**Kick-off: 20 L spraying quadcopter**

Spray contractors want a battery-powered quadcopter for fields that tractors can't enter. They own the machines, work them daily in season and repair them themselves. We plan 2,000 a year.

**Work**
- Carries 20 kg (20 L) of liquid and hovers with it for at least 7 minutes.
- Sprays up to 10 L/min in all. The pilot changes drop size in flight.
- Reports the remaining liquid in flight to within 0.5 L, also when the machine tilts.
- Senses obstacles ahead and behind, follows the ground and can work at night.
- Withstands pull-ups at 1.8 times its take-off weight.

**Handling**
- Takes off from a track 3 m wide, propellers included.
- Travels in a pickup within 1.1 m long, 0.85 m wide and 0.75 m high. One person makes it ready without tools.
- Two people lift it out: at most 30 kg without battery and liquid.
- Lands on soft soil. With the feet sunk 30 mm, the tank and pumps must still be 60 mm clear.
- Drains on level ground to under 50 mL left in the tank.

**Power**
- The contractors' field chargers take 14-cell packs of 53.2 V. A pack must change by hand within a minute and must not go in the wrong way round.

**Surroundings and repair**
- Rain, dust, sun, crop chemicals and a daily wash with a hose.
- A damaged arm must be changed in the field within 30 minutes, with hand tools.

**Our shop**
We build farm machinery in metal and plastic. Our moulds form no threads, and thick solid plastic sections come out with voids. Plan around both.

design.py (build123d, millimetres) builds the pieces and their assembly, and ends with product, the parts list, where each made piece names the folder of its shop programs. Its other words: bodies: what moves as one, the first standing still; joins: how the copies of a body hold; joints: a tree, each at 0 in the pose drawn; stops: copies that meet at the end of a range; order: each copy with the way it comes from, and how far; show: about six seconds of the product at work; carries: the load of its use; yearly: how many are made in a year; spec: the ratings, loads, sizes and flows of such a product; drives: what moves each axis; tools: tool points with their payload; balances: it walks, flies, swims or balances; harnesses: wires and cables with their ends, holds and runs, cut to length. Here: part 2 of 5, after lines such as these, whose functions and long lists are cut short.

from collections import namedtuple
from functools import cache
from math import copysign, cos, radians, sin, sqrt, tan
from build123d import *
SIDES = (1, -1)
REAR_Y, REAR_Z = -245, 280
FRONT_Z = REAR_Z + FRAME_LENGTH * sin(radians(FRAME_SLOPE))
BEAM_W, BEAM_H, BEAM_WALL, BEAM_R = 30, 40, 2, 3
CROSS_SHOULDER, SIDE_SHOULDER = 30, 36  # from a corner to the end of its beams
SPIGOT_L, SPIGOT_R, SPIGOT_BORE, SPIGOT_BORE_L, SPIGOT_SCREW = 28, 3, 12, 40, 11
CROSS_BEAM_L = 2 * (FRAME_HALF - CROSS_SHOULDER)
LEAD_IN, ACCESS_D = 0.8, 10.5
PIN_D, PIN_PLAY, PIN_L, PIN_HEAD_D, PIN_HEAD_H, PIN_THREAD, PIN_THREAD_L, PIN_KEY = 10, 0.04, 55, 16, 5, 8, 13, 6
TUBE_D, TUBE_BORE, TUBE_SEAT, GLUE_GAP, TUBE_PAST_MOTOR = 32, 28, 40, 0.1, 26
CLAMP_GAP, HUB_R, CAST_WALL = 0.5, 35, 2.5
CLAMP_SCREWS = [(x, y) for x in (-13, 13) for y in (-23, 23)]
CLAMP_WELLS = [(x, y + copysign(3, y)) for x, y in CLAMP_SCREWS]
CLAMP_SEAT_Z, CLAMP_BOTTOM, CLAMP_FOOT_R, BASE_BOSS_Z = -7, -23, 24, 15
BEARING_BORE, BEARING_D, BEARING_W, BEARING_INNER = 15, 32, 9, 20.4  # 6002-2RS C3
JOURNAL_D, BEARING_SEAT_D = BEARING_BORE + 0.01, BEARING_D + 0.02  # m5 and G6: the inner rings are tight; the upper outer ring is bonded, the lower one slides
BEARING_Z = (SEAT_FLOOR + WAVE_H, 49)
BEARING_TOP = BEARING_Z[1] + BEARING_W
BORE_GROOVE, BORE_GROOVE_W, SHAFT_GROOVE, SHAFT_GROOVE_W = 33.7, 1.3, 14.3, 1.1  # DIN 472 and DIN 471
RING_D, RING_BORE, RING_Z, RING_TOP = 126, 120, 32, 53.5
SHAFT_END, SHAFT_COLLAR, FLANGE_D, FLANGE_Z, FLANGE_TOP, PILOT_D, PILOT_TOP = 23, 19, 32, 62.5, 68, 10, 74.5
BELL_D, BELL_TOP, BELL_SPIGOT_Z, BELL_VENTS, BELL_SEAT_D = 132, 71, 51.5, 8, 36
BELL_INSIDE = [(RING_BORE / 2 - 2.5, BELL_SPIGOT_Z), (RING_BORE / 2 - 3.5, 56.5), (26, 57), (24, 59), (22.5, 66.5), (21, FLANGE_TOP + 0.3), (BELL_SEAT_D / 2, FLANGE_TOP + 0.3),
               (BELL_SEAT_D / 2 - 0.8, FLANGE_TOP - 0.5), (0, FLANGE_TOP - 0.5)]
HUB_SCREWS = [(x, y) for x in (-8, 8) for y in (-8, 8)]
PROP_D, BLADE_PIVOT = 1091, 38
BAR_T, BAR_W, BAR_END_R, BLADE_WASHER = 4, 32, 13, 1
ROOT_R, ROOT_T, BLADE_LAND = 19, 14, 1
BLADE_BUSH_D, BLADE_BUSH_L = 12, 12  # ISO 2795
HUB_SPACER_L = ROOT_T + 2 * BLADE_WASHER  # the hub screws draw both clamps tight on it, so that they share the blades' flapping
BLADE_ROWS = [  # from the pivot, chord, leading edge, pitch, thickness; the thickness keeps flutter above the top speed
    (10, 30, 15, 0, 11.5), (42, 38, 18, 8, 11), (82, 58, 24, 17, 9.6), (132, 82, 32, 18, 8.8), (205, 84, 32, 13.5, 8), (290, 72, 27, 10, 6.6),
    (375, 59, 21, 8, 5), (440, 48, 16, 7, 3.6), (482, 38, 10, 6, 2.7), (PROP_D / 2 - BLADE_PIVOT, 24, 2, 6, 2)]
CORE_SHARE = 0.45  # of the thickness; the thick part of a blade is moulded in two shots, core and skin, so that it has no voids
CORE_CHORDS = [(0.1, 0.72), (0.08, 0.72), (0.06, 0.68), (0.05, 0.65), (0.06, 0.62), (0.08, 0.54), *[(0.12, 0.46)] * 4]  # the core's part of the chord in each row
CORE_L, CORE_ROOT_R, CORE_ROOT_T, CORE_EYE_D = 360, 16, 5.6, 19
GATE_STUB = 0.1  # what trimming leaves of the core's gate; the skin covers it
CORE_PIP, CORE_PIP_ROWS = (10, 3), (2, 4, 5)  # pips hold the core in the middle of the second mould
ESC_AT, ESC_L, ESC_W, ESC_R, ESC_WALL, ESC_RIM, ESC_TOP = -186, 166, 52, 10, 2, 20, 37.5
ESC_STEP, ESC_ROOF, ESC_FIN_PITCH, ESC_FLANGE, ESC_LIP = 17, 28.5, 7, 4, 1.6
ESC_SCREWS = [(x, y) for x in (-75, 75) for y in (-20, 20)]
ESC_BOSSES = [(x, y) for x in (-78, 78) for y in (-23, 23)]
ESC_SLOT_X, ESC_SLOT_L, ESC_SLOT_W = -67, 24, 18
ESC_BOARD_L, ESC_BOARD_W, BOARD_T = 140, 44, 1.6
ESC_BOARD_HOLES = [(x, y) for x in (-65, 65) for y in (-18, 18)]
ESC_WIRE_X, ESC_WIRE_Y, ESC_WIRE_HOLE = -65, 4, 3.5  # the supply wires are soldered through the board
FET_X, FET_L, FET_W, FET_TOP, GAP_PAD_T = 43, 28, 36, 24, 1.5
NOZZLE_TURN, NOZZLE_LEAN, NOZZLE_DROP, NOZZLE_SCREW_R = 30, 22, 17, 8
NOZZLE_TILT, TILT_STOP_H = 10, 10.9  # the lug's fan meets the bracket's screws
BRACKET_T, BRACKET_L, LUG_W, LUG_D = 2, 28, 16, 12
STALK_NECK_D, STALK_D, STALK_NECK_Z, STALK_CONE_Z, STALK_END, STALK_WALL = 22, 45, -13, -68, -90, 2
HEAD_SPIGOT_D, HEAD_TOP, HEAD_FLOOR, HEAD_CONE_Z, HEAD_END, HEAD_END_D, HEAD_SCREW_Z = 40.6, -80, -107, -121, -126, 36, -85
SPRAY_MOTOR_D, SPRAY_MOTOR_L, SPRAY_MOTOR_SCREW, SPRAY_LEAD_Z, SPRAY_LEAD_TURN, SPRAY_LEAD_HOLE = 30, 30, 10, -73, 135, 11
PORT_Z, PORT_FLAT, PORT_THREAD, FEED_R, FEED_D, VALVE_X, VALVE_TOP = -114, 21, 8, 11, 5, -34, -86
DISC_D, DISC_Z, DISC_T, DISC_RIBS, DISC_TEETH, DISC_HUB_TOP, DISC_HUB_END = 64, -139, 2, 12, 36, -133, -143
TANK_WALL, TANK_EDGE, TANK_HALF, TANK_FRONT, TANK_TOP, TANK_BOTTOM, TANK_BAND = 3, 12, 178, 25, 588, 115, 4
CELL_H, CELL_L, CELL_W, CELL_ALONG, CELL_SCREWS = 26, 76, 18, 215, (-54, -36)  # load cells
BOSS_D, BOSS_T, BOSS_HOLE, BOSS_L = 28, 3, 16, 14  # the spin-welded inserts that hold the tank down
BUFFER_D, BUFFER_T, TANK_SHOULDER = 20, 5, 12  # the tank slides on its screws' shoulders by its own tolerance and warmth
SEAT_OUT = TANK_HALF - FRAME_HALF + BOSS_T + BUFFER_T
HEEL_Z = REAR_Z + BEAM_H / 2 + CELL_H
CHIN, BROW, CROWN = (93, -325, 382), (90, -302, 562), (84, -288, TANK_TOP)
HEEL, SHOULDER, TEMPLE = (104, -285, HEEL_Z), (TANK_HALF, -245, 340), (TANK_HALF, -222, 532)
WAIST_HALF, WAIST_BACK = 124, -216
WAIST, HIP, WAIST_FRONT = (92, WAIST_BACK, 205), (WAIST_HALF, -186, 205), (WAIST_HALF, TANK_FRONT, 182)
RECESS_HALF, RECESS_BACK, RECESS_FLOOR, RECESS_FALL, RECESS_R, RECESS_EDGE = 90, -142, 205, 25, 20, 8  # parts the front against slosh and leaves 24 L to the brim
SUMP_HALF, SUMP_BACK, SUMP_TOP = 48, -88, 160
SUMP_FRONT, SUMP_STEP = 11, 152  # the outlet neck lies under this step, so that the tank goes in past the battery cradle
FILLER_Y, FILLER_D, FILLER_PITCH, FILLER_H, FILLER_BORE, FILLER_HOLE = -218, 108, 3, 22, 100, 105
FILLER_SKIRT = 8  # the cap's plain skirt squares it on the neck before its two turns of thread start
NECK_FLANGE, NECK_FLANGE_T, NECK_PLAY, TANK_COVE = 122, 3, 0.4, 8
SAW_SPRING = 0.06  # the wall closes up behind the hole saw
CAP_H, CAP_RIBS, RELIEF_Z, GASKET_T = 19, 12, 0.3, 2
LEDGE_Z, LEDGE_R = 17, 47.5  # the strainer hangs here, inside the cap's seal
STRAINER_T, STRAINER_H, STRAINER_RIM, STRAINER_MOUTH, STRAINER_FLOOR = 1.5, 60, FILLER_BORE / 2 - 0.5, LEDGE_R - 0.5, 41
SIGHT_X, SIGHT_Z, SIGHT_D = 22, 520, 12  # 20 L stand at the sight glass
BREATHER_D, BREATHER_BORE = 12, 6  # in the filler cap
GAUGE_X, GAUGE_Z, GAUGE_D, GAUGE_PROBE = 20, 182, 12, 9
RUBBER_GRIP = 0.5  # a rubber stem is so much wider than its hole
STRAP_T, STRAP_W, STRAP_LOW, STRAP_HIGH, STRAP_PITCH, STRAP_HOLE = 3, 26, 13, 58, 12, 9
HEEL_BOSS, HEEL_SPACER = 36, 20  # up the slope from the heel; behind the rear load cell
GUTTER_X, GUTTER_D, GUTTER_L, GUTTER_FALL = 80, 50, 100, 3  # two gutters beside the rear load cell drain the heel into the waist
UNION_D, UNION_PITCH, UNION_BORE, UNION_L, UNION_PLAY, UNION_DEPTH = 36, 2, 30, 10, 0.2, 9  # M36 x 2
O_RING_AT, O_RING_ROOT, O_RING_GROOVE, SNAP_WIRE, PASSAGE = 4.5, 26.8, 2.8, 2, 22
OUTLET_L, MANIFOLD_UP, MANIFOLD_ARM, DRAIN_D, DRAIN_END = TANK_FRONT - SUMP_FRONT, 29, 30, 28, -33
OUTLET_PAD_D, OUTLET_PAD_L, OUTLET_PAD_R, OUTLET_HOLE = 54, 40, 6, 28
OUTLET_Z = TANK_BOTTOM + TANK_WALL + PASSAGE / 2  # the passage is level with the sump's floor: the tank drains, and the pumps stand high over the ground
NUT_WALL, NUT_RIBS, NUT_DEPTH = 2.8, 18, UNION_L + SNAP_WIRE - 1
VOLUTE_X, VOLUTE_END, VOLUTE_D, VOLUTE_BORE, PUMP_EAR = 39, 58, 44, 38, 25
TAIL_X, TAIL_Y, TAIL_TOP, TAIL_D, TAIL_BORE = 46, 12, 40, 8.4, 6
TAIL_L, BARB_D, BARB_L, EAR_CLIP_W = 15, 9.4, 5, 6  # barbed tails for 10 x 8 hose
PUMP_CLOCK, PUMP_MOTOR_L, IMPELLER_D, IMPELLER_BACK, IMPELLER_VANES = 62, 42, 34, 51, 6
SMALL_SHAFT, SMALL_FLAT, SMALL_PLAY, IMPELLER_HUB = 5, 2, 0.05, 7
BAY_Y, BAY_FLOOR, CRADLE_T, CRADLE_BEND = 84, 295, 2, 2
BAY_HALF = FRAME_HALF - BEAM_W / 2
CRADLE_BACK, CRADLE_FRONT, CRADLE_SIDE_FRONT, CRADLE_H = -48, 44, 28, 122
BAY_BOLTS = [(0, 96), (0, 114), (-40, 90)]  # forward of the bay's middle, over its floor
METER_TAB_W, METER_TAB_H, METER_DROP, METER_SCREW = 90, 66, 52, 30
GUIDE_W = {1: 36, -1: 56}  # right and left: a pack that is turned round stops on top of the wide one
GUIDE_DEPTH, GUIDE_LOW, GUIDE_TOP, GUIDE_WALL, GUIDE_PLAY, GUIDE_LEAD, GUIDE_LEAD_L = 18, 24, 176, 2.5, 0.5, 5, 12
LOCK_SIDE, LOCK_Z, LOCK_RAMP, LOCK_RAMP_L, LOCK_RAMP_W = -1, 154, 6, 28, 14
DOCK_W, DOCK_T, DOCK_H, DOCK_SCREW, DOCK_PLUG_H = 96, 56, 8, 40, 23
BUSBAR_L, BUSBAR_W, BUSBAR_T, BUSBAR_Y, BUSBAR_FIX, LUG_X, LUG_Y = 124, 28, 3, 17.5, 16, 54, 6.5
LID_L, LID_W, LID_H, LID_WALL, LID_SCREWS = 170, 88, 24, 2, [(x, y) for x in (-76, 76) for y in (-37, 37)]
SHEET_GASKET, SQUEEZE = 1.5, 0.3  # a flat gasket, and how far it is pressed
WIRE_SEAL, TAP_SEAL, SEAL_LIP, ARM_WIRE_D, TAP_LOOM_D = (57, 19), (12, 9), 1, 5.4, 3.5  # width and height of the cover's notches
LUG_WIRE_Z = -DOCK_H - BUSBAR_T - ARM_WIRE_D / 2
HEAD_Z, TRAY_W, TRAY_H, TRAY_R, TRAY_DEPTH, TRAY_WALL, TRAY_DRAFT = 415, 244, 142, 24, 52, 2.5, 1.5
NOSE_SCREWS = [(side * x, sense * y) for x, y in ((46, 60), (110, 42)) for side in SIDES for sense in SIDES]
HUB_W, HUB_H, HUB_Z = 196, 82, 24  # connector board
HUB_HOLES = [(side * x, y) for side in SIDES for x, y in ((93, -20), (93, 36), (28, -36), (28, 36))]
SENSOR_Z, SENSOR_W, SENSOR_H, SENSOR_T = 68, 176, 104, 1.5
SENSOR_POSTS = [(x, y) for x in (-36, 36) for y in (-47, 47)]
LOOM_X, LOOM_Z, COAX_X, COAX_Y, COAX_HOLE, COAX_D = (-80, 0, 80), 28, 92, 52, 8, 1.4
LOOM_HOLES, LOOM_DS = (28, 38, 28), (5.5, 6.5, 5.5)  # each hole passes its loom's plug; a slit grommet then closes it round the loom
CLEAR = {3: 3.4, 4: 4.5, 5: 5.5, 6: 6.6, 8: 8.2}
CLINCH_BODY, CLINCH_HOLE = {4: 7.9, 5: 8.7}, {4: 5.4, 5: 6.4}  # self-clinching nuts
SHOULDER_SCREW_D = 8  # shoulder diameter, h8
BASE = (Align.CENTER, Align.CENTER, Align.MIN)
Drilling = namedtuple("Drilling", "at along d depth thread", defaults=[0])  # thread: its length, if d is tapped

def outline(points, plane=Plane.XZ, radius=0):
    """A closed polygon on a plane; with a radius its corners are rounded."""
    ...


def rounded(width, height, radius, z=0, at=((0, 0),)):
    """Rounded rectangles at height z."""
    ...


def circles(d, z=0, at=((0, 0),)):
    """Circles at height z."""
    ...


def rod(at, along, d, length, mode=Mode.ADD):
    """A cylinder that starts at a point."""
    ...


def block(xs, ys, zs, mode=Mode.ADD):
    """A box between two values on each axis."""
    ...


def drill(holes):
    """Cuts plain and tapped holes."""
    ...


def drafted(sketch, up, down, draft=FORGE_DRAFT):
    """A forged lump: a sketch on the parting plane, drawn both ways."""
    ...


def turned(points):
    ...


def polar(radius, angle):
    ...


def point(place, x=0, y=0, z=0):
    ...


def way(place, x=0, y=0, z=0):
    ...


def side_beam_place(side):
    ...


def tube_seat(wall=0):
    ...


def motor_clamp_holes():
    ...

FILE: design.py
@cache
def motor_clamp_casting():
    with BuildPart() as part:
        with BuildSketch(Plane.XZ) as section:
            Polygon((0, CLAMP_BOTTOM), (CLAMP_FOOT_R + 3, CLAMP_BOTTOM), (HUB_R, -CLAMP_GAP), (0, -CLAMP_GAP), align=None)
            fillet(section.vertices().group_by(Axis.Y)[0].sort_by(Axis.X)[-1], 9)
        revolve()
        with BuildPart(mode=Mode.SUBTRACT):
            revolve(outline([(0, CLAMP_BOTTOM + 5), (CLAMP_FOOT_R - 1, CLAMP_BOTTOM + 5), (CLAMP_FOOT_R + 3.2, CLAMP_BOTTOM + 8), (HUB_R - CAST_WALL, 0), (0, 0)]))
            for x in {x for x, _ in CLAMP_SCREWS}:
                extrude(rounded(5, 70, 2, CLAMP_BOTTOM, [(x, 0)]), 24, taper=2, mode=Mode.SUBTRACT)  # saddle ribs
            extrude(rounded(11, 24, 4, 1, [(x, y + copysign(3.5, y)) for x, y in CLAMP_WELLS]), CLAMP_BOTTOM - 1, taper=-3, mode=Mode.SUBTRACT)
        add(tube_seat(), mode=Mode.SUBTRACT)
        extrude(rounded(9, 15, 4, CLAMP_BOTTOM, CLAMP_WELLS), CLAMP_SEAT_Z - CLAMP_BOTTOM, taper=2, mode=Mode.SUBTRACT)
        extrude(circles(5, CLAMP_SEAT_Z, CLAMP_SCREWS), -CLAMP_SEAT_Z, taper=2.5, mode=Mode.SUBTRACT)
    return part.part


def make_motor_clamp():
    with BuildPart() as part:
        add(motor_clamp_casting())
        drill(motor_clamp_holes())
    return part.part


def shaft_holes():
    return [Drilling((x, y, FLANGE_TOP), (0, 0, -1), 4, 10, 7.5) for x, y in HUB_SCREWS]


def make_motor_shaft():
    journal, pilot = JOURNAL_D / 2, (PILOT_D - PIN_PLAY) / 2
    with BuildPart() as part:
        revolve(outline([(0, SHAFT_END), (journal - 0.5, SHAFT_END), (journal, SHAFT_END + 0.5), (journal, BEARING_Z[0] - SHAFT_GROOVE_W), (SHAFT_GROOVE / 2, BEARING_Z[0] - SHAFT_GROOVE_W),
                         (SHAFT_GROOVE / 2, BEARING_Z[0]), (journal, BEARING_Z[0]), (journal, BEARING_TOP), (SHAFT_COLLAR / 2, BEARING_TOP), (SHAFT_COLLAR / 2, FLANGE_Z),
                         (FLANGE_D / 2, FLANGE_Z), (FLANGE_D / 2, FLANGE_TOP), (pilot, FLANGE_TOP), (pilot, PILOT_TOP - 0.5), (pilot - 0.5, PILOT_TOP), (0, PILOT_TOP)]))
        drill(shaft_holes())
    return part.part


SPACER_D, SPACER_BORE, SPACER_L = SHAFT_COLLAR, BEARING_BORE + 0.2, BEARING_Z[1] - BEARING_Z[0] - BEARING_W  # between the inner rings


def make_bearing_spacer():
    with BuildPart() as part:
        Cylinder(SPACER_D / 2, SPACER_L, align=BASE)
        Hole(SPACER_BORE / 2)
    return part.part


def bell_holes():
    return [Drilling((x, y, BELL_TOP), (0, 0, -1), CLEAR[4], 6) for x, y in HUB_SCREWS]


def bell_casting():
    rim, spigot = BELL_D / 2, RING_BORE / 2
    with BuildPart() as part:
        revolve(outline([(0, BELL_TOP), (22, BELL_TOP), (25, 68), (26.5, 60.5), (29, 59.5), (rim - 5, 59), (rim - 0.3, 56.5), (rim, RING_TOP - 0.5), (spigot + 0.6, RING_TOP - 0.5),
                         (spigot + 0.5, BELL_SPIGOT_Z), *BELL_INSIDE]))
        for k in range(BELL_VENTS):
            vent = outline([(34, -7), (54, -14), (54, 14), (34, 7)], Plane.XY.offset(60), 3.5)
            extrude(Rot(Z=360 * (k + 0.5) / BELL_VENTS) * vent, 4, dir=(0, 0, -1), taper=5, mode=Mode.SUBTRACT)
    return part.part


def make_motor_bell():
    with BuildPart() as part:
        add(bell_casting())
        revolve(outline([(RING_BORE / 2 - 0.5, BELL_SPIGOT_Z), (RING_BORE / 2, BELL_SPIGOT_Z + 0.5), (RING_BORE / 2, RING_TOP), (BELL_D, RING_TOP), (BELL_D, BELL_SPIGOT_Z)]), mode=Mode.SUBTRACT)
        extrude(circles(BELL_SEAT_D + 2, FLANGE_TOP), -2, mode=Mode.SUBTRACT)
        drill([Drilling((0, 0, BELL_TOP), (0, 0, -1), PILOT_D, 6), *bell_holes()])
    return part.part


# ---- Propellers


def make_blade_clamp():
    with BuildPart() as part:
        with BuildSketch():
            Polygon(*[(sense * x, sense * y) for sense in (1, -1) for x, y in ((BLADE_PIVOT, BAR_END_R), (14, BAR_W / 2), (-14, BAR_W / 2), (-BLADE_PIVOT, BAR_END_R))], align=None)
            with Locations((-BLADE_PIVOT, 0), (BLADE_PIVOT, 0)):
                Circle(BAR_END_R)
                Circle(CLEAR[SHOULDER_SCREW_D] / 2, mode=Mode.SUBTRACT)
            Circle(PILOT_D / 2 + 0.1, mode=Mode.SUBTRACT)
            with Locations(*HUB_SCREWS):
                Circle(CLEAR[4] / 2, mode=Mode.SUBTRACT)
        extrude(amount=BAR_T)
    return part.part


def hub_spacer_holes():
    return [Drilling((x, y, HUB_SPACER_L), (0, 0, -1), CLEAR[4], HUB_SPACER_L + 3) for x, y in HUB_SCREWS]


def make_hub_spacer():
    with BuildPart() as part:
        Cylinder(BAR_W / 2, HUB_SPACER_L, align=BASE)
        drill(hub_spacer_holes())
    return part.part


CHORD_STATIONS = (0, 0.05, 0.15, 0.3, 0.5, 0.75, 1)
CHORD_FULLNESS = (0, 0.62, 0.94, 1, 0.74, 0.32, 0)  # the mass lies well forward
CORE_FULLNESS = (0, 0.5, 0.88, 1, 0.92, 0.6, 0)
CAMBER = 0.045


def camber_line(row, part=(0, 1)):
    """Points from the leading to the trailing edge of one section of the anticlockwise blade, over a part of its chord."""
    x, chord, lead, pitch, _ = row
    stations = [part[0] + u * (part[1] - part[0]) for u in CHORD_STATIONS]
    return [Vector(x, lead - u * chord, (lead - u * chord) * tan(radians(pitch)) + bool(pitch) * CAMBER * chord * (4 * u * (1 - u) - 0.7)) for u in stations]


def aerofoil(row, part=(0, 1), share=1, fullness=CHORD_FULLNESS):
    halves = [Vector(0, 0, (BLADE_LAND + (share * row[4] - BLADE_LAND) * full) / 2) for full in fullness]
    upper, lower = ([p + half * sense for p, half in zip(camber_line(row, part), halves)] for sense in (1, -1))
    curves = [Edge.make_spline(side, parameters=list(CHORD_STATIONS)) for side in (upper, lower)]
    return Face(Wire([curves[0], Edge.make_line(upper[-1], lower[-1]), curves[1], Edge.make_line(lower[0], upper[0])]))


@cache
def blade_outside():
    sections = [aerofoil(row) for row in BLADE_ROWS]
    with BuildPart() as part:
        loft(sections)
        add(drafted(circles(2 * ROOT_R), ROOT_T / 2, ROOT_T / 2, 2))
        block((-ROOT_R - 0.1, 1 - ROOT_R), (-2.1, 2.1), (0, 3.1))  # gate pad
    return part.part


@cache
def core_body(stub):
    """The core, with its eye and pips running out through the blade's faces."""
    sections = [aerofoil(row, part, CORE_SHARE, CORE_FULLNESS) for row, part in zip(BLADE_ROWS, CORE_CHORDS)]
    with BuildPart() as part:
        loft(sections)
        split(bisect_by=Plane.YZ.offset(CORE_L), keep=Keep.BOTTOM)
        add(drafted(circles(2 * CORE_ROOT_R), CORE_ROOT_T / 2, CORE_ROOT_T / 2, 2))
        block((-CORE_ROOT_R - 0.1 - stub, 1 - CORE_ROOT_R), (-2.1, 2.1), (0, 2.6))  # gate pad
        add(drafted(circles(CORE_EYE_D), ROOT_T, ROOT_T, 1))
        for k in CORE_PIP_ROWS:
            add(Pos(camber_line(BLADE_ROWS[k], CORE_CHORDS[k])[3]) * drafted(rounded(*CORE_PIP, 1), ROOT_T / 2, ROOT_T / 2, 2))
    return part.part


@cache
def make_ccw_blade_core(stub=0):
    with BuildPart() as part:
        add(core_body(stub))
        add(blade_outside(), mode=Mode.INTERSECT)
        Hole(BLADE_BUSH_D / 2 - 0.02)
    return part.part


def make_cw_blade_core():
    return mirror(make_ccw_blade_core(), Plane.XZ)


@cache
def make_ccw_blade():
    with BuildPart() as part:
        add(blade_outside())
        add(core_body(GATE_STUB), mode=Mode.SUBTRACT)
    return part.part


def make_cw_blade():
    return mirror(make_ccw_blade(), Plane.XZ)


# ---- Speed controllers


def make_controller_tray():
    with BuildPart() as part:
        extrude(rounded(ESC_L, ESC_W, ESC_R, ESC_RIM), CLAMP_GAP - ESC_RIM, taper=4)
        extrude(rounded(ESC_L, ESC_W, ESC_R, ESC_RIM), -ESC_LIP)
        with BuildPart(mode=Mode.SUBTRACT):
            extrude(rounded(ESC_L - 2 * ESC_WALL, ESC_W - 2 * ESC_WALL, ESC_R - ESC_WALL, ESC_RIM), CLAMP_GAP + ESC_WALL - ESC_RIM, taper=4)
            rod((-ESC_L, 0, 0), (1, 0, 0), TUBE_D + 2 * ESC_WALL, 2 * ESC_L, Mode.SUBTRACT)
            extrude(rounded(14, 14, 4, ESC_RIM, ESC_BOSSES), -ESC_RIM, taper=-1, mode=Mode.SUBTRACT)
            extrude(circles(6.4, 0, ESC_BOARD_HOLES), ESC_RIM, taper=0.7, mode=Mode.SUBTRACT)
            extrude(rounded(1.8, ESC_W, 0.6, 0, {(x, 0) for x, _ in ESC_BOARD_HOLES}), ESC_RIM - 3, taper=0.7, mode=Mode.SUBTRACT)
        rod((-ESC_L, 0, 0), (1, 0, 0), TUBE_D, 2 * ESC_L, Mode.SUBTRACT)
        extrude(rounded(ESC_SLOT_L, ESC_SLOT_W + 1, 6, ESC_RIM, [(ESC_SLOT_X, 0)]), -12, taper=2, mode=Mode.SUBTRACT)
        extrude(circles(CLEAR[3] + 0.4, ESC_RIM, ESC_SCREWS), -ESC_RIM, taper=0.6, mode=Mode.SUBTRACT)
        extrude(circles(2.5, ESC_RIM, ESC_BOARD_HOLES), -12, taper=0.6, mode=Mode.SUBTRACT)
    return part.part


def make_controller_strap():
    length, width = ESC_L - 3, ESC_W - 3
    with BuildPart() as part:
        extrude(rounded(length, width, ESC_R - 1.5, -CLAMP_GAP), CLAMP_GAP - ESC_FLANGE, taper=4)
        revolve(outline([(-length / 2 + 1, 0), (-length / 2 + 4, TUBE_D / 2 + CAST_WALL), (length / 2 - 4, TUBE_D / 2 + CAST_WALL), (length / 2 - 1, 0)], Plane.XY), Axis.X)
        split(bisect_by=Plane.XY.offset(-CLAMP_GAP), keep=Keep.BOTTOM)
        rod((-ESC_L, 0, 0), (1, 0, 0), TUBE_D, 2 * ESC_L, Mode.SUBTRACT)
        extrude(circles(CLEAR[3], 0, ESC_SCREWS), -ESC_FLANGE, mode=Mode.SUBTRACT)
        extrude(circles(6.6, -14, ESC_SCREWS), 14 - ESC_FLANGE, taper=2, mode=Mode.SUBTRACT)
    return part.part


def case_holes():
    return [Drilling((x, y, ESC_RIM), (0, 0, 1), 3, 10, 7.5) for x, y in ESC_SCREWS]


def case_room():
    with BuildPart() as room:
        extrude(rounded(ESC_L - 2 * ESC_WALL, ESC_W - 2 * ESC_WALL, ESC_R - ESC_WALL, ESC_RIM), ESC_TOP - ESC_RIM - ESC_WALL, taper=9)
        extrude(rounded(ESC_L, 2 * ESC_W, 2, ESC_TOP, [(ESC_STEP + ESC_L / 2, 0)]), ESC_ROOF - ESC_TOP, taper=5, mode=Mode.SUBTRACT)
        extrude(rounded(FET_L + 1, FET_W + 1, 2, ESC_ROOF, [(FET_X, 0)]), FET_TOP + GAP_PAD_T - ESC_ROOF, taper=5, mode=Mode.SUBTRACT)  # pedestal over the transistors
        extrude(rounded(15, 15, 4, ESC_TOP, ESC_BOSSES), ESC_RIM - ESC_TOP, taper=2, mode=Mode.SUBTRACT)
    return room.part


def lead_notch():
    """The way out for the motor's and the nozzle's leads."""
    with BuildPart() as notch:
        extrude(rounded(12, 31, 2, ESC_RIM, [(ESC_L / 2, 0)]), ESC_ROOF - ESC_RIM, taper=5)
    return notch.part


def case_casting():
    with BuildPart() as part:
        extrude(rounded(ESC_L, ESC_W, ESC_R, ESC_RIM), ESC_TOP - ESC_RIM, taper=9)
        fillet(part.edges().group_by(Axis.Z)[-1], 3)
        extrude(rounded(ESC_L, ESC_W, ESC_R, ESC_RIM), ESC_LIP)
        add(case_room(), mode=Mode.SUBTRACT)
        grooves = [(ESC_STEP + 3 + ESC_L / 2, k * ESC_FIN_PITCH) for k in range(-2, 3)]
        extrude(rounded(ESC_L, ESC_FIN_PITCH - 2, 2, ESC_TOP, grooves), ESC_ROOF + ESC_WALL - ESC_TOP, taper=5, mode=Mode.SUBTRACT)
        add(lead_notch(), mode=Mode.SUBTRACT)
    return part.part


def make_controller_case():
    with BuildPart() as part:
        add(case_casting())
        drill(case_holes())
    return part.part


def board(length, width, holes, wire_holes=()):
    with BuildPart() as part:
        with BuildSketch():
            Rectangle(length, width)
            with Locations(*holes):
                Circle(1.6, mode=Mode.SUBTRACT)
        extrude(amount=BOARD_T)
        drill(Drilling((x, y, 0), (0, 0, 1), ESC_WIRE_HOLE, BOARD_T) for x, y in wire_holes)
    return part.part


def make_controller_board():
    return board(ESC_BOARD_L, ESC_BOARD_W, ESC_BOARD_HOLES, [(ESC_WIRE_X, side * ESC_WIRE_Y) for side in SIDES])


# ---- Nozzles


def bracket_cheek():
    half, top = BRACKET_L / 2, NOZZLE_DROP
    with BuildSketch() as cheek:
        Polygon((-half, top), (-half, top - 8), (-7, 0), (7, 0), (half, top - 8), (half, top), align=None)
        Circle(7)
        Circle(CLEAR[5] / 2 - 0.1, mode=Mode.SUBTRACT)
    return cheek.sketch


def make_nozzle_bracket():
    outer, top = LUG_W / 2 + BRACKET_T, NOZZLE_DROP
    with BuildPart() as part:
        with BuildSketch(Plane.YZ) as section:
            with Locations((0, top)):
                RectangleRounded(2 * outer, 60, 2 * BRACKET_T, align=(Align.CENTER, Align.MAX))
            with Locations((0, top - BRACKET_T)):
                RectangleRounded(LUG_W, 70, BRACKET_T, align=(Align.CENTER, Align.MAX), mode=Mode.SUBTRACT)
        extrude(amount=BRACKET_L / 2, both=True)
        extrude(Plane.XZ * bracket_cheek(), outer, both=True, mode=Mode.INTERSECT)
        extrude(circles(CLEAR[4], top, [(-NOZZLE_SCREW_R, 0), (NOZZLE_SCREW_R, 0)]), -BRACKET_T, mode=Mode.SUBTRACT)
    return part.part


def stalk_room():
    bore = STALK_D / 2 - STALK_WALL
    with BuildPart() as room:
        revolve(outline([(0, STALK_NECK_Z - STALK_WALL), (STALK_NECK_D / 2 - STALK_WALL + 0.4, STALK_NECK_Z - STALK_WALL - 1), (bore - 0.25, STALK_CONE_Z), (bore, STALK_END), (0, STALK_END)]))
    return room.part


def stalk_holes():
    return [Drilling((*polar(STALK_D / 2, SPRAY_LEAD_TURN), SPRAY_LEAD_Z), (*polar(-1, SPRAY_LEAD_TURN), 0), SPRAY_LEAD_HOLE, 8)]


def stalk_moulding():
    with BuildPart() as part:
        revolve(outline([(0, STALK_NECK_Z), (STALK_NECK_D / 2, STALK_NECK_Z - 1), (STALK_D / 2, STALK_CONE_Z), (STALK_D / 2, STALK_END), (0, STALK_END)]))
        add(Rot(X=90) * drafted(circles(LUG_D), LUG_W / 2, LUG_W / 2, 1))
        add(Rot(X=90) * drafted(outline([(-5, 0), (-9, STALK_NECK_Z - 2), (9, STALK_NECK_Z - 2), (5, 0)], Plane.XY), 1.8, 1.8, 1))
        add(Rot(X=90) * drafted(rounded(4.4, -STALK_NECK_Z, 1, 0, [(0, STALK_NECK_Z / 2 - 2)]), LUG_W / 2 - 0.5, LUG_W / 2 - 0.5, 1))
        add(Rot(Y=NOZZLE_LEAN) * Rot(X=90) * drafted(outline([(-3, 0), (3, 0), (15, TILT_STOP_H), (-15, TILT_STOP_H)], Plane.XY, 1.2), 2, 2, 1))
        add(stalk_room(), mode=Mode.SUBTRACT)
        drill([Drilling((0, -30, 0), (0, 1, 0), 5.2, 60), Drilling((0, -30, HEAD_SCREW_Z), (0, 1, 0), CLEAR[3], 60)])
    return part.part


def make_nozzle_stalk():
    with BuildPart() as part:
        add(stalk_moulding())
        drill(stalk_holes())
    return part.part


HEAD_BORE, HEAD_SHAFT_HOLE, PORT_DEPTH, PORT_THREAD_L, PORT_SPOT_D = SPRAY_MOTOR_D + 1, 9, 13, 7.5, 13


def nozzle_head_holes():
    return [*(Drilling((0, side * HEAD_SPIGOT_D / 2, HEAD_SCREW_Z), (0, -side, 0), 3, 9, 6.5) for side in SIDES),
            *(Drilling((0, side * SPRAY_MOTOR_SCREW, HEAD_END), (0, 0, 1), CLEAR[3], HEAD_FLOOR - HEAD_END + 2) for side in SIDES),
            Drilling((-FEED_R, 0, HEAD_END), (0, 0, 1), FEED_D, PORT_Z - HEAD_END)]


def make_nozzle_head():
    spigot = HEAD_SPIGOT_D / 2
    with BuildPart() as part:
        revolve(outline([(HEAD_SHAFT_HOLE / 2, HEAD_END), (HEAD_END_D / 2, HEAD_END), (STALK_D / 2, HEAD_CONE_Z), (STALK_D / 2, STALK_END), (spigot, STALK_END), (spigot, HEAD_TOP - LEAD_IN),
                         (spigot - LEAD_IN, HEAD_TOP), (HEAD_BORE / 2, HEAD_TOP), (HEAD_BORE / 2, HEAD_FLOOR), (HEAD_SHAFT_HOLE / 2, HEAD_FLOOR)]))
        rod((-PORT_FLAT, 0, PORT_Z), (-1, 0, 0), PORT_SPOT_D, 5, Mode.SUBTRACT)
        rod((-PORT_FLAT, 0, PORT_Z), (1, 0, 0), PORT_THREAD, PORT_THREAD_L, Mode.SUBTRACT)  # M8 x 1
        rod((-PORT_FLAT, 0, PORT_Z), (1, 0, 0), PORT_THREAD - 1, PORT_DEPTH, Mode.SUBTRACT)
        drill(nozzle_head_holes())
    return part.part


def flatted(z, play=0):
    """The section of a small motor's shaft."""
    with BuildSketch(Plane.XY.offset(z)) as sketch:
        Circle(SMALL_SHAFT / 2 + play)
        with Locations((SMALL_FLAT + play + 2, 0)):
            Rectangle(4, 8, mode=Mode.SUBTRACT)
    return sketch.sketch


def make_spray_disc():
    rim = DISC_D / 2
    with BuildPart() as part:
        revolve(outline([(0, DISC_HUB_TOP), (5, DISC_HUB_TOP), (5.5, DISC_Z), (rim, DISC_Z), (rim, DISC_Z - 1.5), (rim - 0.6, DISC_Z - 6), (rim - 2.2, DISC_Z - 6), (rim - 2.5, DISC_Z - DISC_T), (5.5, DISC_Z - DISC_T),
                         (5.3, DISC_HUB_END), (0, DISC_HUB_END)]))
        with BuildSketch(Plane.XY.offset(DISC_Z)):
            with PolarLocations(20, DISC_RIBS):
                Rectangle(12, 1.6)
            with PolarLocations(rim - 2.2, DISC_TEETH, 5):
                Rectangle(3.6, 2.4)
        extrude(amount=5, taper=2)
        extrude(flatted(DISC_HUB_TOP, SMALL_PLAY), DISC_HUB_END - DISC_HUB_TOP, mode=Mode.SUBTRACT)
    return part.part


# ---- Tank


def facet(a, b, c, inside):
    """The plane through three corners, facing away from a point inside."""
    normal = (Vector(b) - Vector(a)).cross(Vector(c) - Vector(a))
    return Plane(a, z_dir=normal * (1 if normal.dot(Vector(a) - Vector(inside)) > 0 else -1))


def across(a, b, inside):
    return facet(a, b, (0, *a[1:]), inside)


def cell_place(side):
    """On a beam's top, under the tank's seat: x out of the frame. Side 0 is the rear beam."""
    if not side:
        return Pos(0, REAR_Y, REAR_Z + BEAM_H / 2) * Rot(Z=-90)
    return side_beam_place(side) * Pos(0, CELL_ALONG - SIDE_SHOULDER, BEAM_H / 2) * Rot(Z=90 - 90 * side)


def tank_lobes():
    """The facets of each convex lobe: upper body, its raised band, waist, its raised band, the cove under the seat, sump."""
    high, low = (0, -150, 470), (0, -100, 300)
    flat = lambda x, y, z, *normal: Plane((x, y, z), z_dir=normal)
    back = [across(HEEL, CHIN, high), across(CHIN, BROW, high)]
    upper = [*back, across(BROW, CROWN, high), facet(CHIN, BROW, SHOULDER, high), facet(CHIN, HEEL, SHOULDER, high), facet(BROW, CROWN, TEMPLE, high),
             flat(*TEMPLE, 1, 0, 0.8), flat(TANK_HALF, 0, 0, 1, 0, 0), flat(0, TANK_FRONT, 0, 0, 1, 0), flat(0, 0, TANK_TOP, 0, 0, 1), flat(0, 0, HEEL_Z, 0, 0, -1),
             Plane(point(cell_place(1), z=CELL_H), z_dir=way(cell_place(1), z=-1))]
    upper_band = [*(p.offset(TANK_BAND) for p in back), flat(44, CHIN[1], 0, 1, -0.3, 0), flat(0, -262, 0, 0, 1, 0),
                  flat(0, 0, BROW[2] - 10, 0, 0, 1), flat(0, 0, HEEL_Z + 8, 0, 0, -1)]
    sump_corner = (SUMP_HALF, SUMP_BACK, SUMP_TOP)
    belly = across(WAIST, sump_corner, low)
    waist = [belly, facet(HIP, WAIST_FRONT, sump_corner, low), facet(WAIST, HIP, (*HIP[:2], 400), low), flat(0, WAIST_BACK, 0, 0, -1, 0), flat(WAIST_HALF, 0, 0, 1, 0, 0),
             flat(0, TANK_FRONT, 0, 0, 1, 0), flat(0, 0, 480, 0, 0, 1), flat(0, SUMP_FRONT, SUMP_STEP, 0, 1, -1)]
    waist_band = [flat(0, WAIST_BACK - TANK_BAND - 2, 0, 0, -1, 0), flat(24, WAIST_BACK, 0, 1, -0.4, 0), flat(0, WAIST_BACK + 50, 0, 0, 1, 0), flat(0, 0, 400, 0, 0, 1), flat(0, 0, WAIST[2] - 10, 0, 0, -1)]
    sump = [flat(*sump_corner, 1, 0, -0.08), flat(*sump_corner, 0, -1, -0.12), flat(0, SUMP_FRONT, 0, 0, 1, 0), flat(0, 0, TANK_BOTTOM, 0, 0, -1), flat(0, 0, 230, 0, 0, 1)]
    seat = upper[-1]
    cove = [seat.offset(30), Plane(seat.offset(-16).origin, z_dir=-seat.z_dir), flat(0, TANK_FRONT, 0, 0, 1, 0),
            *(Plane(Axis(wall.origin, (0, 0, 1)).intersect(seat), z_dir=wall.z_dir + seat.z_dir).offset(TANK_COVE) for wall in waist[2:5])]
    return [upper, upper_band, waist, waist_band, cove, sump]


def plug(d, length, radius):
    """A domed cylinder that stands on its rounded end."""
    with BuildPart() as part:
        Cylinder(d / 2, length, align=BASE)
        fillet(part.edges().group_by(Axis.Z)[0], radius)
        fillet(part.edges().group_by(Axis.Z)[-1], d / 2 - 2)
    return part.part


def tank_recess(wall):
    """Its floor falls toward the front, so that it drains."""
    back, front, top = RECESS_BACK + RECESS_R, TANK_FRONT + RECESS_R, TANK_TOP + RECESS_R
    with BuildPart() as core:
        extrude(outline([(back, RECESS_FLOOR + RECESS_R + RECESS_FALL), (front, RECESS_FLOOR + RECESS_R), (front, top), (back, top)], Plane.YZ), RECESS_HALF - RECESS_R, both=True)
        for x, y in ((1, 0), (-1, 0), (0, -1)):  # draft
            split(bisect_by=Plane((x * (RECESS_HALF - RECESS_R), back, top), z_dir=(x, y, -0.02)), keep=Keep.BOTTOM)
    return core.solid().offset_3d([], RECESS_R + wall, kind=Kind.ARC)


OUTLET = Pos(0, SUMP_FRONT, OUTLET_Z) * Rot(X=90)  # on the sump's front face; z points into the tank
GUTTERS = [Pos(side * GUTTER_X, *HEEL[1:]) * Rot(X=-90 - GUTTER_FALL) * Pos(Y=-GUTTER_D / 2) for side in SIDES]  # from the heel's rear edge; z points downhill


@cache
def tank_body(wall=0):
    """The shut tank as it leaves the mould, or, with a wall, the room in it."""
    with BuildPart() as body:
        for facets in tank_lobes():
            with BuildPart(mode=Mode.PRIVATE) as core:
                Box(1400, 1400, 1400)
                for plane in facets:
                    (x, y, z), (u, v, w) = plane.offset(-TANK_EDGE).origin, plane.z_dir
                    for side in SIDES[:1 + (abs(u) > 1e-6)]:
                        split(bisect_by=Plane((side * x, y, z), z_dir=(side * u, v, w)), keep=Keep.BOTTOM)
            add(core.solid().offset_3d([], TANK_EDGE - wall, kind=Kind.ARC))
        add(OUTLET * Pos(Z=wall) * plug(OUTLET_PAD_D - 2 * wall, OUTLET_PAD_L - 2 * wall, OUTLET_PAD_R - wall))
        for gutter in GUTTERS:
            add(gutter * Pos(Z=wall) * plug(GUTTER_D - 2 * wall, GUTTER_L - 2 * wall, TANK_EDGE - wall))
        add(tank_recess(wall), mode=Mode.SUBTRACT)
        fillet(body.edges(Select.NEW), RECESS_EDGE - wall)
    return body.part


def on_band(low, high, x, up):
    """On the raised band of a rear facet, so far up from its lower edge; z points out."""
    out, slope = across(low, high, (0, 0, SIGHT_Z)).z_dir, Vector(0, high[1] - low[1], high[2] - low[2]).normalized()
    return Plane(Vector(x, *low[1:]) + slope * up + out * TANK_BAND, x_dir=(1, 0, 0), z_dir=out).location


def strap_place(side):
    """The inner face of a strap, at its load cell: y up, z out."""
    return cell_place(side) * Plane((SEAT_OUT + HEEL_SPACER * (not side), 0, 0), x_dir=(0, 1, 0), z_dir=(1, 0, 0)).location


SIGHT = on_band(CHIN, BROW, SIGHT_X, SIGHT_Z - CHIN[2] + 1)

BOSSES = [*(strap_place(side) * Pos(0, STRAP_HIGH, -BUFFER_T - BOSS_T) for side in SIDES), on_band(HEEL, CHIN, 0, HEEL_BOSS)]


def tank_holes():
    return [*(Drilling(place.position, way(place, z=-1), d, 10) for place, d in ((SIGHT, SIGHT_D), *((boss, BOSS_HOLE) for boss in BOSSES))),
            Drilling((GAUGE_X, TANK_FRONT, GAUGE_Z), (0, -1, 0), GAUGE_D, 10), Drilling((0, FILLER_Y, TANK_TOP), (0, 0, -1), FILLER_HOLE, 40),
            Drilling(OUTLET.position, way(OUTLET, z=1), OUTLET_HOLE, 20)]


def make_tank():
    with BuildPart() as part:
        add(tank_body())
        add(tank_body(TANK_WALL), mode=Mode.SUBTRACT)
        drill(hole._replace(d=hole.d - SAW_SPRING * (hole.d == FILLER_HOLE)) for hole in tank_holes())
    return part.part


def thread_root(d, pitch):
    """The diameter of the relief behind a male thread."""
    return round(d - 1.3 * pitch, 1)


def filler_neck_moulding():
    """Its flange lies on z = 0."""
    bore, spigot = FILLER_BORE / 2, (FILLER_HOLE - NECK_PLAY) / 2
    return turned([(bore, FILLER_H), (FILLER_D / 2 + 0.1, FILLER_H), (FILLER_D / 2 + 0.3, NECK_FLANGE_T), (NECK_FLANGE / 2, NECK_FLANGE_T - 0.2), (NECK_FLANGE / 2, 0), (spigot, 0),
                   (spigot - 0.2, -TANK_WALL), (bore + 0.2, -TANK_WALL), (bore - 0.1, LEDGE_Z - 3), (LEDGE_R, LEDGE_Z - 2), (LEDGE_R, LEDGE_Z), (bore - 0.1, LEDGE_Z)])


def make_filler_neck():
    with BuildPart() as part:
        add(filler_neck_moulding())
        with Locations((0, 0, NECK_FLANGE_T)):
            add(ring(NECK_FLANGE, FILLER_D, FILLER_H), mode=Mode.SUBTRACT)
            add(ring(NECK_FLANGE, thread_root(FILLER_D, FILLER_PITCH), 1.5 * FILLER_PITCH), mode=Mode.SUBTRACT)
    return part.part


def make_outlet_neck():
    """Its mouth lies on z = 0."""
    face, spigot = OUTLET_L, (OUTLET_HOLE - NECK_PLAY) / 2
    return turned([(UNION_BORE / 2 + 0.5, 0), (UNION_D / 2 - LEAD_IN, 0), (UNION_D / 2, LEAD_IN), (UNION_D / 2, face), (spigot, face), (spigot, face + TANK_WALL), (PASSAGE / 2, face + TANK_WALL),
                   (PASSAGE / 2, UNION_DEPTH + 0.5), (UNION_BORE / 2, UNION_DEPTH + 0.5), (UNION_BORE / 2, 0.5)])


Cap = namedtuple("Cap", "thread pitch depth relief ribs hole skirt", defaults=[0])  # skirt: the plain length before the thread
FILLER_CAP = Cap(FILLER_D, FILLER_PITCH, CAP_H, 4.5, CAP_RIBS, BREATHER_D, FILLER_SKIRT)
RING_NUT = Cap(UNION_D, UNION_PITCH, NUT_DEPTH, 3, NUT_RIBS, UNION_BORE + 0.2)
DRAIN_CAP = Cap(DRAIN_D, UNION_PITCH, UNION_L, 3, CAP_RIBS, 0)


def cap_moulding(cap):
    """A ribbed cup: its floor lies under z = 0 and its mouth looks up."""
    outer, minor = cap.thread + 2 * NUT_WALL, cap.thread - 1.1 * cap.pitch
    with BuildPart() as part:
        extrude(circles(outer, cap.depth), -cap.depth - NUT_WALL, taper=0.7)
        chamfer(part.edges().group_by(Axis.Z)[0], 0.8)
        rib = 3.4 + cap.thread / 100
        extrude(circles(rib, cap.depth, [polar(outer / 2 - 0.4, 360 * k / cap.ribs) for k in range(cap.ribs)]), -cap.depth - NUT_WALL + 1.5, taper=2)
        extrude(circles(outer + rib, cap.depth), -1.6)  # rim
        Cone(minor / 2, minor / 2 + cap.depth / 100, cap.depth, align=BASE, mode=Mode.SUBTRACT)
        if cap.skirt:
            extrude(circles(cap.thread + 0.8, cap.depth), -cap.skirt, taper=1, mode=Mode.SUBTRACT)
        if cap.hole:
            Hole(cap.hole / 2)
    return part.part


def threaded_cap(cap):
    with BuildPart() as part:
        add(cap_moulding(cap))
        with Locations((0, 0, RELIEF_Z)):
            Cylinder(cap.thread / 2, cap.depth, align=BASE, mode=Mode.SUBTRACT)
            Cylinder(cap.thread / 2 + 0.1, cap.relief, align=BASE, mode=Mode.SUBTRACT)
    return part.part


def make_filler_cap():
    return threaded_cap(FILLER_CAP)


def make_ring_nut():
    return threaded_cap(RING_NUT)


def make_drain_cap():
    return threaded_cap(DRAIN_CAP)


def ring(outer, inner, thick):
    with BuildPart() as part:
        Cylinder(outer / 2, thick, align=BASE)
        Hole(inner / 2)
    return part.part


def make_filler_gasket():
    """It is tucked into the relief behind the cap's thread, and seals on the neck's rim."""
    return ring(FILLER_D + RUBBER_GRIP, FILLER_BORE - 4, GASKET_T)


def make_strainer():
    mouth, floor = STRAINER_MOUTH, STRAINER_FLOOR
    with BuildPart() as part:
        revolve(outline([(0, -STRAINER_H), (floor, -STRAINER_H), (mouth, 0), (STRAINER_RIM, 0), (STRAINER_RIM, STRAINER_T), (mouth - STRAINER_T, STRAINER_T),
                         (floor - STRAINER_T, STRAINER_T - STRAINER_H), (0, STRAINER_T - STRAINER_H)]))
        with BuildSketch(Plane.XY.offset(-STRAINER_H)):
            for radius, count in ((14, 12), (30, 30)):
                with PolarLocations(radius, count):
                    Rectangle(13, 1.5)
        extrude(amount=STRAINER_T, mode=Mode.SUBTRACT)
    return part.part


def strap_flat(high):
    """high: the hole of the tank's screw."""
    with BuildSketch() as flat:
        with Locations((0, (STRAP_LOW + high) / 2 + 1)):
            RectangleRounded(STRAP_W, high - STRAP_LOW + 20, 6)
        with Locations((-STRAP_PITCH / 2, STRAP_LOW), (STRAP_PITCH / 2, STRAP_LOW)):
            Circle(CLEAR[4] / 2, mode=Mode.SUBTRACT)
        with Locations((0, high)):
            Circle(STRAP_HOLE / 2, mode=Mode.SUBTRACT)
    return flat.sketch


def make_tank_strap():
    with BuildPart() as part:
        extrude(strap_flat(STRAP_HIGH), STRAP_T)
    return part.part


def heel_bend():
    """The heel strap's angle, the height at which its bend starts, and the way from the bend's end to the tank's screw."""
    eye = strap_place(0).inverse() * BOSSES[2] * Pos(Z=BOSS_T + BUFFER_T)
    angle = way(eye, z=1).get_angle(Vector(0, 0, 1))
    leg, setback = eye.position.Z / sin(radians(angle)), 2 * STRAP_T * tan(radians(angle / 2))
    return angle, eye.position.Y - leg * cos(radians(angle)) - setback, leg - setback


def make_heel_strap():
    angle, start, leg = heel_bend()
    flat, line, axis = strap_flat(start + leg), Plane.XZ.offset(-start), Axis((0, start, 2 * STRAP_T), (1, 0, 0))
    with BuildPart() as part:
        extrude(flat.split(line, Keep.TOP), STRAP_T)
        revolve(part.faces().sort_by(Axis.Y)[-1], axis, angle)
        extrude(flat.split(line, Keep.BOTTOM).rotate(axis, angle), STRAP_T)
    return part.part


# ---- Pump set


def union_spigot():
    """(radius, depth in the socket) along a union's spigot, from behind the snap ring to its tip."""
    r, root, half = (UNION_BORE - UNION_PLAY) / 2, O_RING_ROOT / 2, O_RING_GROOVE / 2
    return [(r, -SNAP_WIRE - 0.1), (r - 0.9, -SNAP_WIRE + 0.1), (r - 0.9, -0.1), (r, 0.1), (r, O_RING_AT - half - 0.1), (root, O_RING_AT - half), (root, O_RING_AT + half),
            (r, O_RING_AT + half + 0.1), (r, UNION_DEPTH - LEAD_IN), (r - LEAD_IN, UNION_DEPTH)]


def manifold_cores():
    """The passages to the right pump, the left pump, the tank and the drain."""
    seat = MANIFOLD_ARM - UNION_DEPTH - 0.5
    with BuildPart() as arm:
        revolve(outline([(0, 0), (PASSAGE / 2 + 1.2, 0), (PASSAGE / 2 + 1.5, seat), (UNION_BORE / 2, seat), (UNION_BORE / 2 + 0.08, MANIFOLD_ARM - 0.4), (UNION_BORE / 2 + 0.3, MANIFOLD_ARM), (0, MANIFOLD_ARM)]))
    with BuildPart() as inlet:
        extrude(circles(PASSAGE, MANIFOLD_UP + UNION_DEPTH), -MANIFOLD_UP - UNION_DEPTH, taper=0.7)
    with BuildPart() as drain:
        extrude(circles(PASSAGE - 1, DRAIN_END), -DRAIN_END, taper=0.7)
    arms = [Rot(Y=90 * side) * arm.part for side in SIDES]
    return [*arms, inlet.part - arms, drain.part - arms]


def make_manifold():
    thread = MANIFOLD_ARM - UNION_L - 2
    with BuildPart() as part:
        arm = [(thread - 2, 15.5), (thread, UNION_D / 2), (MANIFOLD_ARM, UNION_D / 2), (MANIFOLD_ARM, 0)]
        revolve(outline([(-x, r) for x, r in reversed(arm)] + arm), Axis.X)
        spigot = [(r, MANIFOLD_UP + depth) for r, depth in union_spigot()]
        revolve(outline([(0, DRAIN_END), (DRAIN_D / 2, DRAIN_END), (DRAIN_D / 2, 0), (spigot[0][0], 1), *spigot, (0, spigot[-1][1])]))
        add(manifold_cores(), mode=Mode.SUBTRACT)
    return part.part


def pump_cores():
    """The suction eye and the volute."""
    floor = VOLUTE_X + 2.5
    with BuildPart() as eye:
        revolve(outline([(MANIFOLD_ARM - UNION_DEPTH, 0), (MANIFOLD_ARM - UNION_DEPTH, PASSAGE / 2 + 0.2), (floor - 2.5, PASSAGE / 2), (floor - 1.5, 8), (floor, 7.9), (floor, 0)]), Axis.X)
    with BuildPart() as volute:
        revolve(outline([(floor, 0), (floor, VOLUTE_BORE / 2 - 0.1), (VOLUTE_END - LEAD_IN, VOLUTE_BORE / 2 + 0.05), (VOLUTE_END, VOLUTE_BORE / 2 + 0.5), (VOLUTE_END, 0)]), Axis.X)
    return [eye.part, volute.part]


def hose_tail(tip, out):
    """Adds the barbed end of a tail."""
    r = TAIL_D / 2
    add(Plane(tip, z_dir=out) * turned([(0, 0), (r - 0.3, 0), (BARB_D / 2, 0.5 - BARB_L), (r, -BARB_L), (r, -TAIL_L), (0, -TAIL_L)]))


def make_pump_housing():
    spigot = [(MANIFOLD_ARM - depth, r) for r, depth in reversed(union_spigot())]
    with BuildPart() as part:
        revolve(outline([(spigot[0][0], 0), *spigot, (VOLUTE_X - 0.5, spigot[-1][1]), (VOLUTE_X + 0.5, VOLUTE_D / 2), (VOLUTE_END, VOLUTE_D / 2), (VOLUTE_END, 0)], Plane.XY), Axis.X)
        for side in SIDES:
            with Locations(Location((VOLUTE_END - 10, side * PUMP_EAR, 0), (0, 90, 0))):
                Cylinder(4, 10, align=BASE)
                Cone(3, 4, 1.5, align=(Align.CENTER, Align.CENTER, Align.MAX))
        extrude(circles(TAIL_D + 2, 0, [(TAIL_X, TAIL_Y)]), TAIL_TOP - TAIL_L, taper=1)
        hose_tail((TAIL_X, TAIL_Y, TAIL_TOP), (0, 0, 1))
        add(pump_cores(), mode=Mode.SUBTRACT)
        extrude(circles(TAIL_BORE, TAIL_TOP, [(TAIL_X, TAIL_Y)]), 5 - TAIL_TOP, taper=0.6, mode=Mode.SUBTRACT)
        drill(Drilling((VOLUTE_END, side * PUMP_EAR, 0), (-1, 0, 0), 2.3, 8.5) for side in SIDES)
    return part.part


def make_impeller():
    """z runs from the back plate toward the suction eye; the vanes trail."""
    with BuildPart() as part:
        Cylinder(IMPELLER_D / 2, 2, align=BASE)
        extrude(circles(9.5), IMPELLER_HUB, taper=2)
        with BuildSketch(Plane.XY.offset(2)):
            with PolarLocations(11.4, IMPELLER_VANES):
                SlotOverall(11.5, 1.8, rotation=38)
        extrude(amount=6.8, taper=1)
        extrude(flatted(0, SMALL_PLAY), IMPELLER_HUB, mode=Mode.SUBTRACT)
    return part.part


# ---- Battery bay; the origin is the middle of the cradle's floor, on top

CRADLE_SIDE = [(CRADLE_BACK, 0), (CRADLE_FRONT, 0), (CRADLE_FRONT, 56), (CRADLE_SIDE_FRONT, 80), (CRADLE_SIDE_FRONT, CRADLE_H), (-12, CRADLE_H), (CRADLE_BACK, CRADLE_H - 20)]
CRADLE_WINDOW = (60, 52, 8, 46)  # width, height, corner, over the floor
DOCK_WINDOW = (62, 24, 3)
TAB_RELIEF = 3  # and the radius of the tab's root
FLOOR_WINDOWS = [(-104, 0), (104, 0)]
DOCK_SCREWS = [(-DOCK_SCREW, 0), (DOCK_SCREW, 0)]
TIE_X, TIE_Y, TIE_Z, TIE_SLOT = 97, 33, 44, (3, 8, 1)


def cradle_side():
    with BuildSketch() as side:
        Polygon(*[(y, z or -CRADLE_T) for y, z in CRADLE_SIDE], align=None)
        with Locations((-4, CRADLE_WINDOW[3])):
            RectangleRounded(*CRADLE_WINDOW[:3], mode=Mode.SUBTRACT)
        with Locations((TIE_Y - 1, TIE_Z)):
            RectangleRounded(*TIE_SLOT, mode=Mode.SUBTRACT)
        with Locations(*BAY_BOLTS):
            Circle(CLEAR[5] / 2, mode=Mode.SUBTRACT)
    return side.sketch


def floor_windows():
    tie_slots = [(side * TIE_X + x, TIE_Y) for side in SIDES for x in (-4.5, 4.5)]
    return rounded(*DOCK_WINDOW) + rounded(26, 44, 6, 0, FLOOR_WINDOWS) + rounded(*TIE_SLOT, 0, tie_slots) + circles(CLINCH_HOLE[4], 0, LID_SCREWS) + circles(CLEAR[4], 0, DOCK_SCREWS)


def tab_root():
    with BuildSketch() as root:
        with Locations((0, CRADLE_BACK)):
            Rectangle(METER_TAB_W + 2 * TAB_RELIEF, TAB_RELIEF, align=(Align.CENTER, Align.MAX))
        with Locations(*[(side * (METER_TAB_W / 2 + TAB_RELIEF), CRADLE_BACK - TAB_RELIEF) for side in SIDES]):
            Circle(TAB_RELIEF, mode=Mode.SUBTRACT)
    return root.sketch


def make_battery_cradle():
    outer = CRADLE_BEND + CRADLE_T
    with BuildPart() as part:
        with BuildSketch(Plane.XZ):
            with Locations((0, -CRADLE_T)):
                RectangleRounded(2 * BAY_HALF, 200, outer, align=(Align.CENTER, Align.MIN))
            RectangleRounded(2 * (BAY_HALF - CRADLE_T), 220, CRADLE_BEND, align=(Align.CENTER, Align.MIN), mode=Mode.SUBTRACT)
        extrude(amount=60, both=True)
        extrude(Plane.YZ * cradle_side(), BAY_HALF, both=True, mode=Mode.INTERSECT)
        with BuildSketch(Plane.YZ):  # the flow meter's tab, bent down
            with Locations((CRADLE_BACK - TAB_RELIEF - outer, 0)):
                RectangleRounded(40, 2 * METER_TAB_H, outer, align=(Align.MIN, Align.MAX))
                with Locations((CRADLE_T, -CRADLE_T)):
                    RectangleRounded(60, 3 * METER_TAB_H, CRADLE_BEND, align=(Align.MIN, Align.MAX), mode=Mode.SUBTRACT)
                Rectangle(20, METER_TAB_H, align=(Align.MIN, Align.MAX), mode=Mode.INTERSECT)
        extrude(amount=METER_TAB_W / 2, both=True)
        extrude(tab_root(), -CRADLE_T)
        extrude(floor_windows(), -CRADLE_T, mode=Mode.SUBTRACT)
        drill(Drilling((side * METER_SCREW, 0, -METER_DROP), (0, -1, 0), CLEAR[4], 70) for side in SIDES)
    return part.part


def guide_moulding(side):
    """z runs from the cradle's side toward the battery, y up."""
    half, middle = GUIDE_W[side] / 2, [(0, LOCK_Z)]
    shape = lambda inset: [(inset - half, GUIDE_LOW + inset), (half - inset, GUIDE_LOW + inset), (half - inset, GUIDE_TOP - 20), (half - 7 - inset, GUIDE_TOP - inset),
                           (7 + inset - half, GUIDE_TOP - inset), (inset - half, GUIDE_TOP - 20)]
    with BuildPart() as part:
        extrude(outline(shape(0), Plane.XY, 6), GUIDE_DEPTH, taper=1)
        with BuildPart(mode=Mode.SUBTRACT):
            extrude(outline(shape(GUIDE_WALL), Plane.XY.offset(GUIDE_DEPTH), 4), GUIDE_WALL - GUIDE_DEPTH, taper=1)
            extrude(rounded(2 * half, 2, 0.6, 0, [(0, y) for y in (54, 82, 128, LOCK_Z)]), GUIDE_DEPTH - 4, taper=1, mode=Mode.SUBTRACT)
            if side == LOCK_SIDE:
                extrude(circles(17, 0, middle), GUIDE_DEPTH - 1, taper=1, mode=Mode.SUBTRACT)
        lead_in = [(GUIDE_TOP - GUIDE_LEAD_L, GUIDE_DEPTH), (GUIDE_TOP, GUIDE_DEPTH - GUIDE_LEAD), (GUIDE_TOP, GUIDE_DEPTH)]
        extrude(outline(lead_in, Plane.YZ), half, both=True, mode=Mode.SUBTRACT)
        extrude(circles(CLEAR[5], 0, BAY_BOLTS[:2]), GUIDE_WALL, mode=Mode.SUBTRACT)
        if side == LOCK_SIDE:
            extrude(circles(8.6, GUIDE_DEPTH, middle), -GUIDE_DEPTH, taper=0.6, mode=Mode.SUBTRACT)
    return part.part


def make_key_guide():
    return guide_moulding(-LOCK_SIDE)


def make_battery_guide():
    with BuildPart() as part:
        add(guide_moulding(LOCK_SIDE))
        extrude(circles(10, 0, [(0, LOCK_Z)]), GUIDE_DEPTH, mode=Mode.SUBTRACT)  # M10 x 1 for the index plunger
    return part.part


LUGS = [(x, y) for x in (LUG_X, -LUG_X) for y in (LUG_Y, -LUG_Y)]


def make_busbar():
    with BuildPart() as part:
        extrude(rounded(BUSBAR_L, BUSBAR_W, 3), BUSBAR_T)
        with Locations((-BUSBAR_FIX, 0), (BUSBAR_FIX, 0)):
            Hole(CLEAR[5] / 2)
        with Locations(*LUGS):
            Hole(CLINCH_HOLE[5] / 2)
    return part.part


LID_WELLS = [(x + copysign(5, x), y + copysign(5, y)) for x, y in LID_SCREWS]


def seal_place(x, y):
    """In the middle of the cover's wall, on its rim: x along the wall, y out of the cover."""
    return Plane((x * (LID_L - LID_WALL) / 2, y * (LID_W - LID_WALL) / 2, 0), x_dir=(y, -x, 0), z_dir=(0, 0, 1)).location


SEALS = [(seal_place(1, 0), WIRE_SEAL), (seal_place(-1, 0), WIRE_SEAL), (seal_place(0, 1), TAP_SEAL)]


def lid_room():
    with BuildPart() as partition:  # between plus and minus, up to the socket and the gasket
        extrude(rounded(LID_L, LID_WALL, 0.4, -LID_H), LID_H, taper=0.6)
        extrude(rounded(DOCK_W + 2, DOCK_T, 1), -DOCK_H - 0.2, taper=2, mode=Mode.SUBTRACT)
        extrude(rounded(14, 10, 1, 0, [(side * LID_L / 2, 0) for side in SIDES]), -LID_H, taper=2, mode=Mode.SUBTRACT)
    with BuildPart() as room:
        extrude(rounded(LID_L - 2 * LID_WALL, LID_W - 2 * LID_WALL, 4), LID_WALL - LID_H, taper=1)
        extrude(rounded(24, 24, 7, -LID_H, LID_WELLS), LID_H, taper=1, mode=Mode.SUBTRACT)
        add(partition.part, mode=Mode.SUBTRACT)
        for place, (width, height) in SEALS:
            extrude(place * rounded(width, 8, 1), -height, taper=1)
    return room.part


def make_busbar_cover():
    """Its rim lies on z = 0 and it hangs down."""
    with BuildPart() as part:
        extrude(rounded(LID_L, LID_W, 6), -LID_H, taper=1)
        fillet(part.edges().group_by(Axis.Z)[0], 3)
        add(lid_room(), mode=Mode.SUBTRACT)
        extrude(rounded(20, 20, 5, -LID_H, LID_WELLS), LID_H - 3, taper=1, mode=Mode.SUBTRACT)  # screw wells
        extrude(circles(CLEAR[4], 0, LID_SCREWS), -3, mode=Mode.SUBTRACT)
    return part.part


def notch_seal(width, height, d, holes):
    """Its lips take the cover's wall between them, and it is threaded on its wires before their lugs are crimped."""
    lean, reach = height * tan(radians(1)), LID_WALL / 2 + 2
    web = [(-width / 2, 0), (lean - width / 2, -height), (width / 2 - lean, -height), (width / 2, 0)]
    with BuildPart() as part:
        extrude(outline(web), reach, both=True)
        for ys in ((LID_WALL / 2, reach), (-LID_WALL / 2 - lean, -reach)):
            block((-width / 2 - SEAL_LIP, width / 2 + SEAL_LIP), ys, (0, -height - SEAL_LIP))
        drill(Drilling((x, reach, z), (0, -1, 0), d, 2 * reach) for x, z in holes)
    return part.part


WIRE_SEAL_HOLES = [(side * BUSBAR_Y + y, LUG_WIRE_Z) for side in SIDES for y in (LUG_Y, -LUG_Y)]


def make_wire_seal():
    return notch_seal(*WIRE_SEAL, ARM_WIRE_D, WIRE_SEAL_HOLES)


def make_tap_seal():
    return notch_seal(*TAP_SEAL, TAP_LOOM_D, [(0, -DOCK_H / 2)])


def make_busbar_gasket():
    """It seals the socket's flange and the cover's rim, and lines the cradle's floor over the bars."""
    with BuildPart() as part:
        with BuildSketch():
            RectangleRounded(LID_L, LID_W, 6)
            RectangleRounded(*DOCK_WINDOW, mode=Mode.SUBTRACT)
            with Locations(*LID_SCREWS, *DOCK_SCREWS):
                Circle(CLEAR[4] / 2, mode=Mode.SUBTRACT)
        extrude(amount=SHEET_GASKET)
    return part.part


# ---- Head


def loom_place(x):
    """A hole in the tray's lower wall; z points out of it."""
    return Pos(x, -TRAY_H / 2 + (TRAY_DEPTH - LOOM_Z) * tan(radians(TRAY_DRAFT)), LOOM_Z) * Rot(X=90 + TRAY_DRAFT)


def tray_holes():
    return [Drilling(loom_place(x).position, way(loom_place(x), z=-1), d, 9 + d / 3) for x, d in zip(LOOM_X, LOOM_HOLES)]


TRAY_SCREWS = [(side * (CROSS_BEAM_L - SPIGOT_L) / 2, FRONT_Z - HEAD_Z + y) for side in SIDES for y in (-SPIGOT_SCREW, SPIGOT_SCREW)]


TRAY_POSTS = [(HUB_HOLES, HUB_Z), (SENSOR_POSTS, SENSOR_Z), (NOSE_SCREWS, TRAY_DEPTH)]


def post_cores():
    """The posts are cored from behind."""
    with BuildPart() as cores:
        for places, top in TRAY_POSTS:
            extrude(circles(3 + 2 * top * tan(radians(TRAY_DRAFT)), 0, places), top - 12, taper=TRAY_DRAFT)
    return cores.solids()
